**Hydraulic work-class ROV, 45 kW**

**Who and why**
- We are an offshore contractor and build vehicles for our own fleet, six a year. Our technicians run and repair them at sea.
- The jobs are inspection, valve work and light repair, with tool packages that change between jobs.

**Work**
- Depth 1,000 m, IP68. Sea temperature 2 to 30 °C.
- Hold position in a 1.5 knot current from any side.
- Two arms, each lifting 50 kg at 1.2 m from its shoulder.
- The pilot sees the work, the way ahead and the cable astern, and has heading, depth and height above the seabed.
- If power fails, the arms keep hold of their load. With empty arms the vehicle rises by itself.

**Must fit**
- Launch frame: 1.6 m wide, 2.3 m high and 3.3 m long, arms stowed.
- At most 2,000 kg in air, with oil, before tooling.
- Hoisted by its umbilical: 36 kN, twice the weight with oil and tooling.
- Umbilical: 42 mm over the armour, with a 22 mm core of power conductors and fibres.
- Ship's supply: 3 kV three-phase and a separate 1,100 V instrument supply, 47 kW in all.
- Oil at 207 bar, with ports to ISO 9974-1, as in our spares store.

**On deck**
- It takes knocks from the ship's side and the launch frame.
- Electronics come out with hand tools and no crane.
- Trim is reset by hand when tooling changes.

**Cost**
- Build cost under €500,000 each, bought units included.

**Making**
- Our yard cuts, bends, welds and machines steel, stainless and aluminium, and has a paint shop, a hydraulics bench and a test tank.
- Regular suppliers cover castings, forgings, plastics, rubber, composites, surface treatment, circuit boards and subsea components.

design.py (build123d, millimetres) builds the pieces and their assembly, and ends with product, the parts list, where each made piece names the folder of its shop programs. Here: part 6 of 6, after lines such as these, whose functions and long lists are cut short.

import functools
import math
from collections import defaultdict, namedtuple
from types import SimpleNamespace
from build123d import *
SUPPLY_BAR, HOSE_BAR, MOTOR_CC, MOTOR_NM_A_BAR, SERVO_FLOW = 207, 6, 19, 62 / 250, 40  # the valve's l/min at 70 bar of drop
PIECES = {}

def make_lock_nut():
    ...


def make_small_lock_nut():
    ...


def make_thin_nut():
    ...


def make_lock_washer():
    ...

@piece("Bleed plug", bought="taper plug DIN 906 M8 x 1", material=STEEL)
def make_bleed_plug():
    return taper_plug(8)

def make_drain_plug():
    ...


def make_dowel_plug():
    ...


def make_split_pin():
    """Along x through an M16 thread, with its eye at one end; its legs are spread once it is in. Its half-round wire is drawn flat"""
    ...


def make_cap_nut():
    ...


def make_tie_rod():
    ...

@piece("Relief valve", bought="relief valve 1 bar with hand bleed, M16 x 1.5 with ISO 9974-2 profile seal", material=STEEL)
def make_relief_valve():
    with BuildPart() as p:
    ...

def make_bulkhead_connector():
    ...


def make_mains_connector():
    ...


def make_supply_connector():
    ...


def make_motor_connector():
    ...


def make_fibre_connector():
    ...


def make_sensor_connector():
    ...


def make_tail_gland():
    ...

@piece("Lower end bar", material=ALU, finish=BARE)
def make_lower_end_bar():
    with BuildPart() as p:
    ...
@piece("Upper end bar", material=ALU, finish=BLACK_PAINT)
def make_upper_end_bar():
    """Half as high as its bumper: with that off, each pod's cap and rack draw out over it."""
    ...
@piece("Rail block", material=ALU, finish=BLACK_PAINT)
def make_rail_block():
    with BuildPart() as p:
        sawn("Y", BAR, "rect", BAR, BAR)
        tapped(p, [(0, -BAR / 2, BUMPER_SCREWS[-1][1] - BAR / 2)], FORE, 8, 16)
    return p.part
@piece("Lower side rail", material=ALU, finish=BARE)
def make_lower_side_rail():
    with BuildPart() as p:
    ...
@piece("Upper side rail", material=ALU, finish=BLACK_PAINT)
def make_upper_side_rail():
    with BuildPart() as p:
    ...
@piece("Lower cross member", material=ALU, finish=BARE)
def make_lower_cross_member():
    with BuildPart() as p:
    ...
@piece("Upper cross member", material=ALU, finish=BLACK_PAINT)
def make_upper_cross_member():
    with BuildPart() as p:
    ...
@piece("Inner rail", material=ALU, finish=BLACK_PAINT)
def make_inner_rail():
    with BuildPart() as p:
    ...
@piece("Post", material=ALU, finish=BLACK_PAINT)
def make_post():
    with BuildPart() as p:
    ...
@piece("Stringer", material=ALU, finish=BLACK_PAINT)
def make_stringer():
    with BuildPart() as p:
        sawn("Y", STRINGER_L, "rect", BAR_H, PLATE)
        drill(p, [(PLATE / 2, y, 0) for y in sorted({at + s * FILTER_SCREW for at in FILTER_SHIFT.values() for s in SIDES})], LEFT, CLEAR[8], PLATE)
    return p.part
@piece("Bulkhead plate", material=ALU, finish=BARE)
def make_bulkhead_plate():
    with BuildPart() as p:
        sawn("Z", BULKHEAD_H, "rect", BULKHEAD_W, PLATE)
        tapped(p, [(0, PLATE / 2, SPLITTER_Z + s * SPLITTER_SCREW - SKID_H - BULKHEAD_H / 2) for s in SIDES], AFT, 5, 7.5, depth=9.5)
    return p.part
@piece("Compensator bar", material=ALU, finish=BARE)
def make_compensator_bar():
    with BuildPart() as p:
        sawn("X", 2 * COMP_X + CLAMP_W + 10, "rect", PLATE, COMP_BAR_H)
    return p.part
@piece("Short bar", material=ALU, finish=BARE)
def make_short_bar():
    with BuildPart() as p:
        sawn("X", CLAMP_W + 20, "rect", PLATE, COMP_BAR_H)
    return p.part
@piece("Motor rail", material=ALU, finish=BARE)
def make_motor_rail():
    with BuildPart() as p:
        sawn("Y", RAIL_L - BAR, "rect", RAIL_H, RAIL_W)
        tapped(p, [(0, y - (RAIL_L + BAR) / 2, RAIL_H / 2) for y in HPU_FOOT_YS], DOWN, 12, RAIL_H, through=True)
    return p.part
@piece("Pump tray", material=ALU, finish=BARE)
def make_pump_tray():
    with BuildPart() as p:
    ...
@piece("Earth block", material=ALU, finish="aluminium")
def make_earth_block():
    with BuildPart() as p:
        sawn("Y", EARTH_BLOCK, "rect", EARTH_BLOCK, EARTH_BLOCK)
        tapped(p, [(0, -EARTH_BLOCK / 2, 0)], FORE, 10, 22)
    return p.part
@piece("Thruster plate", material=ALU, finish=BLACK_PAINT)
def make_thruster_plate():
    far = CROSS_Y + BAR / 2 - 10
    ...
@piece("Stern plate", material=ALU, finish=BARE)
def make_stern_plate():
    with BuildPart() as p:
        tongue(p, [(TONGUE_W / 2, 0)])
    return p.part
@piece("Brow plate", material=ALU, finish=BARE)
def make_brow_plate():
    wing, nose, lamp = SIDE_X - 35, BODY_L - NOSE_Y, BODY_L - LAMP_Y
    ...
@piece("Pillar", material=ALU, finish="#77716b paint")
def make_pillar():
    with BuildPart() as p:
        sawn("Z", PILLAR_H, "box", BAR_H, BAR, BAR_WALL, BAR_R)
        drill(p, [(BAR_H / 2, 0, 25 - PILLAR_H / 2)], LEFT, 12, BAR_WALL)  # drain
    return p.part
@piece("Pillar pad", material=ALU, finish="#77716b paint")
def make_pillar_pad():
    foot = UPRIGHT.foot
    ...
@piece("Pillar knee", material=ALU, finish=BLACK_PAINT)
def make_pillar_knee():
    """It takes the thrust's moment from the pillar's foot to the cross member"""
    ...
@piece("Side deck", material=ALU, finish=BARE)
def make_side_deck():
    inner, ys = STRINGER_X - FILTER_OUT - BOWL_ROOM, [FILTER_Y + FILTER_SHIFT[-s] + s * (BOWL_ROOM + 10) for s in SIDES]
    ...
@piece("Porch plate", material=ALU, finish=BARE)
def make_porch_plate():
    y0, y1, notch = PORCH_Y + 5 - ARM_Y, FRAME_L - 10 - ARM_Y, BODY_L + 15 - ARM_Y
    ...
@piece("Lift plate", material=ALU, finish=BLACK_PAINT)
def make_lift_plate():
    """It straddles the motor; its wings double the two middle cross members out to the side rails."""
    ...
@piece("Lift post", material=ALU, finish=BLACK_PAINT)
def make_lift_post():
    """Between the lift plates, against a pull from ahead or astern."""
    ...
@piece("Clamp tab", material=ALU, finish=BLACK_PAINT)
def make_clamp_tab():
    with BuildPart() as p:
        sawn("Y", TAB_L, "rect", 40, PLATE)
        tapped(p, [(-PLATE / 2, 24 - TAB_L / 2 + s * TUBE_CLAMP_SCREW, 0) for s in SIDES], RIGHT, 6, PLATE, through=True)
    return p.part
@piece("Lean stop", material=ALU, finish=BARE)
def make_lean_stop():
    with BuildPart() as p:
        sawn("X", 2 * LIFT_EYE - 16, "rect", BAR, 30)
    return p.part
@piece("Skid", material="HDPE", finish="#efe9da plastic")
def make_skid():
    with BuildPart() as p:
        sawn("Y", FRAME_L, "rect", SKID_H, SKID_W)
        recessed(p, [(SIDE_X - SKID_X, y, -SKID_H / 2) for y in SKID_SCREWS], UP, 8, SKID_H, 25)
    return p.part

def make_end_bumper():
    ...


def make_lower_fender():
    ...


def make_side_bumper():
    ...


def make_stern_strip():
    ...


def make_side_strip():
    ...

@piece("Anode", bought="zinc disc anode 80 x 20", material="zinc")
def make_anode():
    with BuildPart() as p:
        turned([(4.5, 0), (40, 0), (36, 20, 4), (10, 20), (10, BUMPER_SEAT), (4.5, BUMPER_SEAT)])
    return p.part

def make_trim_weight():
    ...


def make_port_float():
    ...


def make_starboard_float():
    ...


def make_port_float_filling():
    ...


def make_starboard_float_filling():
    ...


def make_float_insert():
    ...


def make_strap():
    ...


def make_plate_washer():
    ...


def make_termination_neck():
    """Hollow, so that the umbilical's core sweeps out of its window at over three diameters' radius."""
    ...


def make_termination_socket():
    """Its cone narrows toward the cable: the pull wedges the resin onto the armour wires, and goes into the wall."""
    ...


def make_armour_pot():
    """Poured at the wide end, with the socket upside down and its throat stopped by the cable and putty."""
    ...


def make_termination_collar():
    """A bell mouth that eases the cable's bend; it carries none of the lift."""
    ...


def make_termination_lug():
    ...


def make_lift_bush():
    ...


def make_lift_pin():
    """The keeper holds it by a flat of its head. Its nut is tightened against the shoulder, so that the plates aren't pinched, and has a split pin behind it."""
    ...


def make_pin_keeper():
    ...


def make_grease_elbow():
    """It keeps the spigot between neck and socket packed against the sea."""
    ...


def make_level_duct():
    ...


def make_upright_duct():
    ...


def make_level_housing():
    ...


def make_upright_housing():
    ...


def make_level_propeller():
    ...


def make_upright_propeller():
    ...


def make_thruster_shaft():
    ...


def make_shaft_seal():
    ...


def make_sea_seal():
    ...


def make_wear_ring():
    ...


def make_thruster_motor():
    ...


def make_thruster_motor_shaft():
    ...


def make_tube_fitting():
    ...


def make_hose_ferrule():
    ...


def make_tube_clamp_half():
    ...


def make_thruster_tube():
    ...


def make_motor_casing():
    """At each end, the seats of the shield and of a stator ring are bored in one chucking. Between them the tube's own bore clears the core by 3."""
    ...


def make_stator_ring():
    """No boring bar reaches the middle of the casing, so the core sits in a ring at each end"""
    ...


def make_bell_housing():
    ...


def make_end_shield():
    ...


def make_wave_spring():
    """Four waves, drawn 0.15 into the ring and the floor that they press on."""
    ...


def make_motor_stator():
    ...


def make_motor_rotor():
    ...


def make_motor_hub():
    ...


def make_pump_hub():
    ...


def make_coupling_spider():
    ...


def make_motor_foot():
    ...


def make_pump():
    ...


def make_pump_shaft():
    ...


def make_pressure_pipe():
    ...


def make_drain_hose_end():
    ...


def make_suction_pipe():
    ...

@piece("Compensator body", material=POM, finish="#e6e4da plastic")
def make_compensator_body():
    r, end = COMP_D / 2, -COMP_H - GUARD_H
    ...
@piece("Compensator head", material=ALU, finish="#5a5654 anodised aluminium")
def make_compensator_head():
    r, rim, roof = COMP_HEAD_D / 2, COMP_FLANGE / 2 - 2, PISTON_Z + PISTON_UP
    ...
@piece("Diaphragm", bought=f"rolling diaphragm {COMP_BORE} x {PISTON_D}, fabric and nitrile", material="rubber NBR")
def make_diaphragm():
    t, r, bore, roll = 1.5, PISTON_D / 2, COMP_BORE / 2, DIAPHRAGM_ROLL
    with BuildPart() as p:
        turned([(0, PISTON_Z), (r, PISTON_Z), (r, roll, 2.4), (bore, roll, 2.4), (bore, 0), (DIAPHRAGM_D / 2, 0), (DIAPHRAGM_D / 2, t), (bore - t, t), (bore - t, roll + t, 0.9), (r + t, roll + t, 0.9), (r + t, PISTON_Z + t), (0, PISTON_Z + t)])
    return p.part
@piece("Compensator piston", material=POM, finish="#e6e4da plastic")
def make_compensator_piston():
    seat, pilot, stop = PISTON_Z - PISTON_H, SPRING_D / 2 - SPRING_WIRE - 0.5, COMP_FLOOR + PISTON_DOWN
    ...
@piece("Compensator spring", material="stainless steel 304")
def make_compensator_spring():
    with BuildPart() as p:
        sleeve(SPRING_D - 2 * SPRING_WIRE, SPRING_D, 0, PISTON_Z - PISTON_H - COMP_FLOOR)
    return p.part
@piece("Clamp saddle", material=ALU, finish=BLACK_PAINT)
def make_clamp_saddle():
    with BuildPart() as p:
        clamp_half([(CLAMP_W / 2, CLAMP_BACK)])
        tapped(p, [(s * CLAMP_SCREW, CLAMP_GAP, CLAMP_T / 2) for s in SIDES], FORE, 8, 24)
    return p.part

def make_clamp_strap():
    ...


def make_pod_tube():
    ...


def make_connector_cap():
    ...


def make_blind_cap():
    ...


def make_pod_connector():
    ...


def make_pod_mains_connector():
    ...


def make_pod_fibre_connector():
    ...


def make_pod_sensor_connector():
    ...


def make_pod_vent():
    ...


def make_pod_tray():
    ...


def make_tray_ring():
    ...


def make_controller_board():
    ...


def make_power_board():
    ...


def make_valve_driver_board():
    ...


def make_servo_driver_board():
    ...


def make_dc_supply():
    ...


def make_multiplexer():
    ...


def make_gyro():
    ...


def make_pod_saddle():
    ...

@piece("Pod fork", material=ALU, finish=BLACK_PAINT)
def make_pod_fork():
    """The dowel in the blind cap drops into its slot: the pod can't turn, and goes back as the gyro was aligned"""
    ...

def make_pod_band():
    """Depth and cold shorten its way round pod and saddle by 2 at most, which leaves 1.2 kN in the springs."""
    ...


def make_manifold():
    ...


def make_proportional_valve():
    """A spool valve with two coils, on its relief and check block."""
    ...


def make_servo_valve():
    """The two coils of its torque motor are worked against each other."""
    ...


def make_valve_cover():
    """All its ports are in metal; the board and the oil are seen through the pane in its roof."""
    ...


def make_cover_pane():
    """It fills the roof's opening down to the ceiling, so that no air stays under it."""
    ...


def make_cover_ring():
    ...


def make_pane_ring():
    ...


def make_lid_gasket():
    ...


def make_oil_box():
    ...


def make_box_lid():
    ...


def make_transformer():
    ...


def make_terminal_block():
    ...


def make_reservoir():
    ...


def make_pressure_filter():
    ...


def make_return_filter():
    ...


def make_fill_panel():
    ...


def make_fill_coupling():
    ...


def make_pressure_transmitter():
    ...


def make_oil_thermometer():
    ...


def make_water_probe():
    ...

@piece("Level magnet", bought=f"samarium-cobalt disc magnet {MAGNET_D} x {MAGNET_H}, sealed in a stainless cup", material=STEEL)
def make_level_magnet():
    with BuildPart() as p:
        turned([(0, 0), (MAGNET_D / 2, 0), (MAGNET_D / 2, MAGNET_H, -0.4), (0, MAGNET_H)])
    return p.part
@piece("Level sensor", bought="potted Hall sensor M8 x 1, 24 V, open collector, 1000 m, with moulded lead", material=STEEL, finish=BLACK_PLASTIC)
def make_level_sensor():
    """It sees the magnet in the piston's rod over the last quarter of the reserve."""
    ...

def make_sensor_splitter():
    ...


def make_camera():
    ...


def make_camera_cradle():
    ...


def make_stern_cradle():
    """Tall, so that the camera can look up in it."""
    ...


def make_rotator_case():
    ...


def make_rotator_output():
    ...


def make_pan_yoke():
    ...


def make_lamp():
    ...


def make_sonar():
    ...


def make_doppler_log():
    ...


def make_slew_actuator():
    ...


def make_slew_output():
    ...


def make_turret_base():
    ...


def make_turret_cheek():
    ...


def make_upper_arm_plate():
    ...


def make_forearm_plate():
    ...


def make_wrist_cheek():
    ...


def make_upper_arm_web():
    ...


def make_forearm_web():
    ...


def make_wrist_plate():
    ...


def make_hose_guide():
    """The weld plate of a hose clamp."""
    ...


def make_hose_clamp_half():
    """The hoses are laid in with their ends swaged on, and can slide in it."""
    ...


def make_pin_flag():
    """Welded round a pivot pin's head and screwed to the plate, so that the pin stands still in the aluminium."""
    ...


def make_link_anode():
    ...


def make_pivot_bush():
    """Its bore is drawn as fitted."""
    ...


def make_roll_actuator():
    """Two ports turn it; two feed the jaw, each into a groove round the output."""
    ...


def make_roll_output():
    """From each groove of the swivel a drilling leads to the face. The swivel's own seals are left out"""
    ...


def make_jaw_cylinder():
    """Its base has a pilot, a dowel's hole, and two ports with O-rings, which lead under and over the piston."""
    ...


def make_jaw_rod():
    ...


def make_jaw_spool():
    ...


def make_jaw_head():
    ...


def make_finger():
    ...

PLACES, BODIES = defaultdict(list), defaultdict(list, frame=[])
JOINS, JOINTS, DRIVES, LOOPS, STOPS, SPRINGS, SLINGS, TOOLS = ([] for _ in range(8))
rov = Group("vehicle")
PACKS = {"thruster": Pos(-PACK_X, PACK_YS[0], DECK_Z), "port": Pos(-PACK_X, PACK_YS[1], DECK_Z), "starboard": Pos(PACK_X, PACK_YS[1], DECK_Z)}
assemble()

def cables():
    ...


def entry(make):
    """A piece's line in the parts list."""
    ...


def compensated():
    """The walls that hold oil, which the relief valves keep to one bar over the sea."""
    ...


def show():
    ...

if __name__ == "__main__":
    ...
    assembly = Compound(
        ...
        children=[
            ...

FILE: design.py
            *[at * make_clamp_strap() for at in PLACES["Clamp strap"]],  # Clamp strap
            *[at * PIECES["Screw M8x55"]() for at in PLACES["Screw M8x55"]],  # Screw M8x55
            *[at * make_camera_cradle() for at in PLACES["Camera cradle"]],  # Camera cradle
            *[at * make_stern_cradle() for at in PLACES["Stern camera cradle"]],  # Stern camera cradle
            *[at * PIECES["Screw M6x12"]() for at in PLACES["Screw M6x12"]],  # Screw M6x12
            *[at * make_camera() for at in PLACES["Camera"]],  # Camera
            *[at * PIECES["Screw M8x16"]() for at in PLACES["Screw M8x16"]],  # Screw M8x16
            *[at * make_motor_rotor() for at in PLACES["Motor rotor"]],  # Motor rotor
            *[at * PIECES["Motor bearing outer ring"]() for at in PLACES["Motor bearing outer ring"]],  # Motor bearing outer ring
            *[at * PIECES["Motor bearing inner ring"]() for at in PLACES["Motor bearing inner ring"]],  # Motor bearing inner ring
            *[at * PIECES["Key 12x8"]() for at in PLACES["Key 12x8"]],  # Key 12x8
            *[at * make_motor_casing() for at in PLACES["Motor casing"]],  # Motor casing
            *[at * make_motor_stator() for at in PLACES["Motor stator"]],  # Motor stator
            *[at * make_stator_ring() for at in PLACES["Stator ring"]],  # Stator ring
            *[at * PIECES["Pin 8x20"]() for at in PLACES["Pin 8x20"]],  # Pin 8x20
            *[at * make_dowel_plug() for at in PLACES["Dowel plug"]],  # Dowel plug
            *[at * make_bell_housing() for at in PLACES["Bell housing"]],  # Bell housing
            *[at * PIECES["O-ring 254x5"]() for at in PLACES["O-ring 254x5"]],  # O-ring 254x5
            *[at * PIECES["Screw M8x40"]() for at in PLACES["Screw M8x40"]],  # Screw M8x40
            *[at * make_motor_foot() for at in PLACES["Motor foot"]],  # Motor foot
            *[at * PIECES["Screw M8x50"]() for at in PLACES["Screw M8x50"]],  # Screw M8x50
            *[at * make_end_shield() for at in PLACES["End shield"]],  # End shield
            *[at * make_wave_spring() for at in PLACES["Wave spring"]],  # Wave spring
            *[at * PIECES["Washer M6"]() for at in PLACES["Washer M6"]],  # Washer M6
            *[at * make_motor_connector() for at in PLACES["Motor connector"]],  # Motor connector
            *[at * make_sensor_connector() for at in PLACES["Sensor connector"]],  # Sensor connector
            *[at * make_water_probe() for at in PLACES["Water probe"]],  # Water probe
            *[at * PIECES["Screw M6x20"]() for at in PLACES["Screw M6x20"]],  # Screw M6x20
            *[at * make_motor_hub() for at in PLACES["Motor hub"]],  # Motor hub
            *[at * make_coupling_spider() for at in PLACES["Coupling spider"]],  # Coupling spider
            *[at * make_pump() for at in PLACES["Pump"]],  # Pump
            *[at * make_pump_shaft() for at in PLACES["Pump shaft"]],  # Pump shaft
            *[at * make_pump_hub() for at in PLACES["Pump hub"]],  # Pump hub
            *[at * PIECES["Set screw M8x20"]() for at in PLACES["Set screw M8x20"]],  # Set screw M8x20
            *[at * PIECES["O-ring 134x3"]() for at in PLACES["O-ring 134x3"]],  # O-ring 134x3
            *[at * PIECES["Bolt M12x35"]() for at in PLACES["Bolt M12x35"]],  # Bolt M12x35
            *[at * PIECES["Screw M12x30"]() for at in PLACES["Screw M12x30"]],  # Screw M12x30
            *[at * make_pressure_pipe() for at in PLACES["Pressure pipe"]],  # Pressure pipe
            *[at * make_suction_pipe() for at in PLACES["Suction pipe"]],  # Suction pipe
            *[at * make_drain_hose_end() for at in PLACES["Drain hose end"]],  # Drain hose end
            *[at * make_sensor_splitter() for at in PLACES["Sensor splitter"]],  # Sensor splitter
            *[at * PIECES["Washer M5"]() for at in PLACES["Washer M5"]],  # Washer M5
            *[at * PIECES["Screw M5x16"]() for at in PLACES["Screw M5x16"]],  # Screw M5x16
            *[at * make_reservoir() for at in PLACES["Reservoir"]],  # Reservoir
            *[at * PIECES["Screw M8x25"]() for at in PLACES["Screw M8x25"]],  # Screw M8x25
            *[at * make_manifold() for at in PLACES["Manifold"]],  # Manifold
            *[at * make_servo_valve() for at in PLACES["Servo valve"]],  # Servo valve
            *[at * PIECES["Screw M4x50"]() for at in PLACES["Screw M4x50"]],  # Screw M4x50
            *[at * PIECES["Board post 70"]() for at in PLACES["Board post 70"]],  # Board post 70
            *[at * make_servo_driver_board() for at in PLACES["Servo driver board"]],  # Servo driver board
            *[at * PIECES["Screw M3x6"]() for at in PLACES["Screw M3x6"]],  # Screw M3x6
            *[at * make_cover_ring() for at in PLACES["Cover ring"]],  # Cover ring
            *[at * make_valve_cover() for at in PLACES["Valve cover"]],  # Valve cover
            *[at * PIECES["Screw M6x25"]() for at in PLACES["Screw M6x25"]],  # Screw M6x25
            *[at * make_pane_ring() for at in PLACES["Pane ring"]],  # Pane ring
            *[at * make_cover_pane() for at in PLACES["Cover pane"]],  # Cover pane
            *[at * make_bulkhead_connector() for at in PLACES["Bulkhead connector"]],  # Bulkhead connector
            *[at * PIECES["Port plug M16"]() for at in PLACES["Port plug M16"]],  # Port plug M16
            *[at * PIECES["Hose elbow M16"]() for at in PLACES["Hose elbow M16"]],  # Hose elbow M16
            *[at * PIECES["Hose elbow M22"]() for at in PLACES["Hose elbow M22"]],  # Hose elbow M22
            *[at * make_proportional_valve() for at in PLACES["Proportional valve"]],  # Proportional valve
            *[at * PIECES["Screw M4x70"]() for at in PLACES["Screw M4x70"]],  # Screw M4x70
            *[at * make_valve_driver_board() for at in PLACES["Valve driver board"]],  # Valve driver board
            *[at * PIECES["Port plug M22"]() for at in PLACES["Port plug M22"]],  # Port plug M22
            *[at * make_oil_box() for at in PLACES["Oil box"]],  # Oil box
            *[at * make_terminal_block() for at in PLACES["Terminal block"]],  # Terminal block
            *[at * make_lid_gasket() for at in PLACES["Lid gasket"]],  # Lid gasket
            *[at * make_box_lid() for at in PLACES["Box lid"]],  # Box lid
            *[at * PIECES["Screw M6x30"]() for at in PLACES["Screw M6x30"]],  # Screw M6x30
            *[at * make_tail_gland() for at in PLACES["Tail gland"]],  # Tail gland
            *[at * make_supply_connector() for at in PLACES["Supply connector"]],  # Supply connector
            *[at * make_fibre_connector() for at in PLACES["Fibre connector"]],  # Fibre connector
            *[at * make_transformer() for at in PLACES["Transformer"]],  # Transformer
            *[at * PIECES["Port plug M32"]() for at in PLACES["Port plug M32"]],  # Port plug M32
            *[at * make_mains_connector() for at in PLACES["Mains connector"]],  # Mains connector
            *[at * make_pressure_filter() for at in PLACES["Pressure filter"]],  # Pressure filter
            *[at * make_return_filter() for at in PLACES["Return filter"]],  # Return filter
            *[at * make_oil_thermometer() for at in PLACES["Oil thermometer"]],  # Oil thermometer
            *[at * make_pressure_transmitter() for at in PLACES["Pressure transmitter"]],  # Pressure transmitter
            *[at * make_fill_panel() for at in PLACES["Fill panel"]],  # Fill panel
            *[at * PIECES["Screw M8x12"]() for at in PLACES["Screw M8x12"]],  # Screw M8x12
            *[at * make_fill_coupling() for at in PLACES["Fill coupling"]],  # Fill coupling
            *[at * make_thin_nut() for at in PLACES["Thin nut M16x1.5"]],  # Thin nut M16x1.5
            *[at * make_thruster_shaft() for at in PLACES["Thruster shaft"]],  # Thruster shaft
            *[at * PIECES["Thruster bearing outer ring"]() for at in PLACES["Thruster bearing outer ring"]],  # Thruster bearing outer ring
            *[at * PIECES["Thruster bearing inner ring"]() for at in PLACES["Thruster bearing inner ring"]],  # Thruster bearing inner ring
            *[at * make_wear_ring() for at in PLACES["Wear ring"]],  # Wear ring
            *[at * make_thruster_motor() for at in PLACES["Thruster motor"]],  # Thruster motor
            *[at * make_thruster_motor_shaft() for at in PLACES["Thruster motor shaft"]],  # Thruster motor shaft
            *[at * PIECES["O-ring 58x2.5"]() for at in PLACES["O-ring 58x2.5"]],  # O-ring 58x2.5
            *[at * make_level_housing() for at in PLACES["Level housing"]],  # Level housing
            *[at * make_sea_seal() for at in PLACES["Sea seal"]],  # Sea seal
            *[at * make_shaft_seal() for at in PLACES["Shaft seal"]],  # Shaft seal
            *[at * make_drain_plug() for at in PLACES["Drain plug"]],  # Drain plug
            *[at * PIECES["Shim 42x52"]() for at in PLACES["Shim 42x52"]],  # Shim 42x52
            *[at * PIECES["Screw M8x120"]() for at in PLACES["Screw M8x120"]],  # Screw M8x120
            *[at * PIECES["Key 6x6"]() for at in PLACES["Key 6x6"]],  # Key 6x6
            *[at * make_level_propeller() for at in PLACES["Level propeller"]],  # Level propeller
            *[at * make_lock_washer() for at in PLACES["Wedge-lock washer"]],  # Wedge-lock washer
            *[at * make_cap_nut() for at in PLACES["Cap nut M16"]],  # Cap nut M16
            *[at * make_level_duct() for at in PLACES["Level duct"]],  # Level duct
            *[at * make_tube_fitting() for at in PLACES["Tube fitting"]],  # Tube fitting
            *[at * make_thruster_tube() for at in PLACES["Thruster tube"]],  # Thruster tube
            *[at * make_hose_ferrule() for at in PLACES["Hose ferrule"]],  # Hose ferrule
            *[at * make_upright_housing() for at in PLACES["Upright housing"]],  # Upright housing
            *[at * make_upright_propeller() for at in PLACES["Upright propeller"]],  # Upright propeller
            *[at * make_upright_duct() for at in PLACES["Upright duct"]],  # Upright duct
            *[at * PIECES["Washer M10"]() for at in PLACES["Washer M10"]],  # Washer M10
            *[at * PIECES["Screw M10x40"]() for at in PLACES["Screw M10x40"]],  # Screw M10x40
            *[at * make_tube_clamp_half() for at in PLACES["Tube clamp half"]],  # Tube clamp half
            *[at * PIECES["Screw M6x45"]() for at in PLACES["Screw M6x45"]],  # Screw M6x45
            *[at * make_connector_cap() for at in PLACES["Connector cap"]],  # Connector cap
            *[at * make_blind_cap() for at in PLACES["Blind cap"]],  # Blind cap
            *[at * PIECES["Pin 12x60"]() for at in PLACES["Pin 12x60"]],  # Pin 12x60
            *[at * PIECES["O-ring 326x5"]() for at in PLACES["O-ring 326x5"]],  # O-ring 326x5
            *[at * make_pod_connector() for at in PLACES["Pod connector"]],  # Pod connector
            *[at * PIECES["O-ring 22x2.5"]() for at in PLACES["O-ring 22x2.5"]],  # O-ring 22x2.5
            *[at * make_pod_vent() for at in PLACES["Pod vent"]],  # Pod vent
            *[at * make_pod_mains_connector() for at in PLACES["Pod mains connector"]],  # Pod mains connector
            *[at * make_pod_sensor_connector() for at in PLACES["Pod sensor connector"]],  # Pod sensor connector
            *[at * PIECES["Screw M5x25"]() for at in PLACES["Screw M5x25"]],  # Screw M5x25
            *[at * make_pod_tray() for at in PLACES["Pod tray"]],  # Pod tray
            *[at * PIECES["Screw M6x16"]() for at in PLACES["Screw M6x16"]],  # Screw M6x16
            *[at * make_tray_ring() for at in PLACES["Tray ring"]],  # Tray ring
            *[at * PIECES["Screw M6x22"]() for at in PLACES["Screw M6x22"]],  # Screw M6x22
            *[at * make_small_lock_nut() for at in PLACES["Lock nut M6"]],  # Lock nut M6
            *[at * PIECES["Board post 12"]() for at in PLACES["Board post 12"]],  # Board post 12
            *[at * make_power_board() for at in PLACES["Power board"]],  # Power board
            *[at * make_dc_supply() for at in PLACES["DC supply"]],  # DC supply
            *[at * make_pod_tube() for at in PLACES["Pod tube"]],  # Pod tube
            *[at * PIECES["Screw M6x50"]() for at in PLACES["Screw M6x50"]],  # Screw M6x50
            *[at * make_pod_saddle() for at in PLACES["Pod saddle"]],  # Pod saddle
            *[at * make_pod_band() for at in PLACES["Pod band"]],  # Pod band
            *[at * make_pod_fibre_connector() for at in PLACES["Pod fibre connector"]],  # Pod fibre connector
            *[at * make_controller_board() for at in PLACES["Controller board"]],  # Controller board
            *[at * make_multiplexer() for at in PLACES["Multiplexer"]],  # Multiplexer
            *[at * make_gyro() for at in PLACES["Gyro"]],  # Gyro
            *[at * make_port_float() for at in PLACES["Port float"]],  # Port float
            *[at * make_float_insert() for at in PLACES["Float insert"]],  # Float insert
            *[at * make_port_float_filling() for at in PLACES["Port float filling"]],  # Port float filling
            *[at * PIECES["Screw M10x25"]() for at in PLACES["Screw M10x25"]],  # Screw M10x25
            *[at * make_starboard_float() for at in PLACES["Starboard float"]],  # Starboard float
            *[at * make_starboard_float_filling() for at in PLACES["Starboard float filling"]],  # Starboard float filling
            *[at * make_tie_rod() for at in PLACES["Tie rod"]],  # Tie rod
            *[at * make_lock_nut() for at in PLACES["Lock nut M16"]],  # Lock nut M16
            *[at * make_plate_washer() for at in PLACES["Plate washer"]],  # Plate washer
            *[at * make_strap() for at in PLACES["Strap"]],  # Strap
            *[at * make_side_bumper() for at in PLACES["Side bumper"]],  # Side bumper
            *[at * make_side_strip() for at in PLACES["Side strip"]],  # Side strip
            *[at * make_stern_strip() for at in PLACES["Stern strip"]],  # Stern strip
            *[at * make_end_bumper() for at in PLACES["End bumper"]],  # End bumper
            *[at * make_lower_fender() for at in PLACES["Lower fender"]],  # Lower fender
            *[at * make_sonar() for at in PLACES["Sonar"]],  # Sonar
            *[at * make_doppler_log() for at in PLACES["Doppler log"]],  # Doppler log
            *[at * make_lamp() for at in PLACES["Lamp"]],  # Lamp
            *[at * make_rotator_case() for at in PLACES["Rotator case"]],  # Rotator case
            *[at * make_rotator_output() for at in PLACES["Rotator output"]],  # Rotator output
            *[at * make_pan_yoke() for at in PLACES["Pan yoke"]],  # Pan yoke
            *[at * make_turret_base() for at in PLACES["Turret base"]],  # Turret base
            *[at * make_turret_cheek() for at in PLACES["Turret cheek"]],  # Turret cheek
            *[at * make_link_anode() for at in PLACES["Link anode"]],  # Link anode
            *[at * make_upper_arm_web() for at in PLACES["Upper arm web"]],  # Upper arm web
            *[at * make_upper_arm_plate() for at in PLACES["Upper arm plate"]],  # Upper arm plate
            *[at * make_hose_guide() for at in PLACES["Hose guide"]],  # Hose guide
            *[at * make_pivot_bush() for at in PLACES["Pivot bush"]],  # Pivot bush
            *[at * make_hose_clamp_half() for at in PLACES["Hose clamp half"]],  # Hose clamp half
            *[at * make_forearm_web() for at in PLACES["Forearm web"]],  # Forearm web
            *[at * make_forearm_plate() for at in PLACES["Forearm plate"]],  # Forearm plate
            *[at * make_wrist_plate() for at in PLACES["Wrist plate"]],  # Wrist plate
            *[at * make_wrist_cheek() for at in PLACES["Wrist cheek"]],  # Wrist cheek
            *[at * make_jaw_cylinder() for at in PLACES["Jaw cylinder"]],  # Jaw cylinder
            *[at * make_jaw_rod() for at in PLACES["Jaw rod"]],  # Jaw rod
            *[at * PIECES["O-ring 8x2"]() for at in PLACES["O-ring 8x2"]],  # O-ring 8x2
            *[at * make_jaw_spool() for at in PLACES["Jaw spool"]],  # Jaw spool
            *[at * make_jaw_head() for at in PLACES["Jaw head"]],  # Jaw head
            *[at * make_finger() for at in PLACES["Finger"]],  # Finger
            *[at * PIECES["Pin 12x80"]() for at in PLACES["Pin 12x80"]],  # Pin 12x80
            *[at * PIECES["Set screw M6x16"]() for at in PLACES["Set screw M6x16"]],  # Set screw M6x16
            *[at * make_roll_actuator() for at in PLACES["Roll actuator"]],  # Roll actuator
            *[at * make_roll_output() for at in PLACES["Roll output"]],  # Roll output
            *[at * PIECES["Screw M10x30"]() for at in PLACES["Screw M10x30"]],  # Screw M10x30
            *[at * PIECES["Pin 10x20"]() for at in PLACES["Pin 10x20"]],  # Pin 10x20
            *[at * PIECES["Screw M8x160"]() for at in PLACES["Screw M8x160"]],  # Screw M8x160
            *[at * make_slew_actuator() for at in PLACES["Slew actuator"]],  # Slew actuator
            *[at * make_slew_output() for at in PLACES["Slew output"]],  # Slew output
            *[at * PIECES["Pin 12x24"]() for at in PLACES["Pin 12x24"]],  # Pin 12x24
            *[at * PIECES["Screw M12x40"]() for at in PLACES["Screw M12x40"]],  # Screw M12x40
            *[at * PIECES["Pivot pin 120"]() for at in PLACES["Pivot pin 120"]],  # Pivot pin 120
            *[at * make_pin_flag() for at in PLACES["Pin flag"]],  # Pin flag
            *[at * PIECES["Screw M8x14"]() for at in PLACES["Screw M8x14"]],  # Screw M8x14
            *[at * PIECES["Shoulder cylinder barrel"]() for at in PLACES["Shoulder cylinder barrel"]],  # Shoulder cylinder barrel
            *[at * PIECES["Shoulder cylinder rod"]() for at in PLACES["Shoulder cylinder rod"]],  # Shoulder cylinder rod
            *[at * PIECES["Pivot pin 90"]() for at in PLACES["Pivot pin 90"]],  # Pivot pin 90
            *[at * PIECES["Elbow cylinder barrel"]() for at in PLACES["Elbow cylinder barrel"]],  # Elbow cylinder barrel
            *[at * PIECES["Elbow cylinder rod"]() for at in PLACES["Elbow cylinder rod"]],  # Elbow cylinder rod
            *[at * PIECES["Wrist cylinder barrel"]() for at in PLACES["Wrist cylinder barrel"]],  # Wrist cylinder barrel
            *[at * PIECES["Wrist cylinder rod"]() for at in PLACES["Wrist cylinder rod"]],  # Wrist cylinder rod
            *[at * make_termination_neck() for at in PLACES["Termination neck"]],  # Termination neck
            *[at * make_termination_lug() for at in PLACES["Termination lug"]],  # Termination lug
            *[at * make_lift_bush() for at in PLACES["Lift bush"]],  # Lift bush
            *[at * make_termination_socket() for at in PLACES["Termination socket"]],  # Termination socket
            *[at * make_armour_pot() for at in PLACES["Armour pot"]],  # Armour pot
            *[at * PIECES["Screw M10x120"]() for at in PLACES["Screw M10x120"]],  # Screw M10x120
            *[at * make_termination_collar() for at in PLACES["Termination collar"]],  # Termination collar
            *[at * PIECES["Screw M10x50"]() for at in PLACES["Screw M10x50"]],  # Screw M10x50
            *[at * PIECES["Bolt M12x20"]() for at in PLACES["Bolt M12x20"]],  # Bolt M12x20
            *[at * make_grease_elbow() for at in PLACES["Grease elbow"]],  # Grease elbow
            *[at * make_lift_pin() for at in PLACES["Lift pin"]],  # Lift pin
            *[at * make_pin_keeper() for at in PLACES["Pin keeper"]],  # Pin keeper
            *[at * make_split_pin() for at in PLACES["Split pin"]],  # Split pin
            *[at * make_trim_weight() for at in PLACES["Trim weight"]],  # Trim weight
            *[at * PIECES["Screw M8x70"]() for at in PLACES["Screw M8x70"]],  # Screw M8x70
        ]
    )

    product = {
        "name": "Hydraulic work-class ROV",
        "yearly": 6,
        "pieces": {title: entry(PIECES[title]) for title in PLACES},
        "bodies": BODIES,
        "joins": JOINS,
        "joints": JOINTS,
        "loops": LOOPS,
        "stops": STOPS,
        "springs": SPRINGS,
        "slings": SLINGS,
        "drives": DRIVES,
        "tools": TOOLS,
        "balances": True,
        "cables": cables(),
        "order": rov.steps,
        "show": show(),
        "spec": {
            "grams": 1760000,
            "volts": 3000,
            "watts": 47000,
            "ip": 68,
            "loads": [{"on": "Termination socket-1", "newtons": 36000, "way": [0, 0, 1]}]  # twice the weight with oil and tooling
            + [{"in": f"Manifold-{k + 1}", "bar": SUPPLY_BAR} for k in range(len(PACKS))]
            + [{"in": copy, "bar": 1} for copy in compensated()],
        },
    }
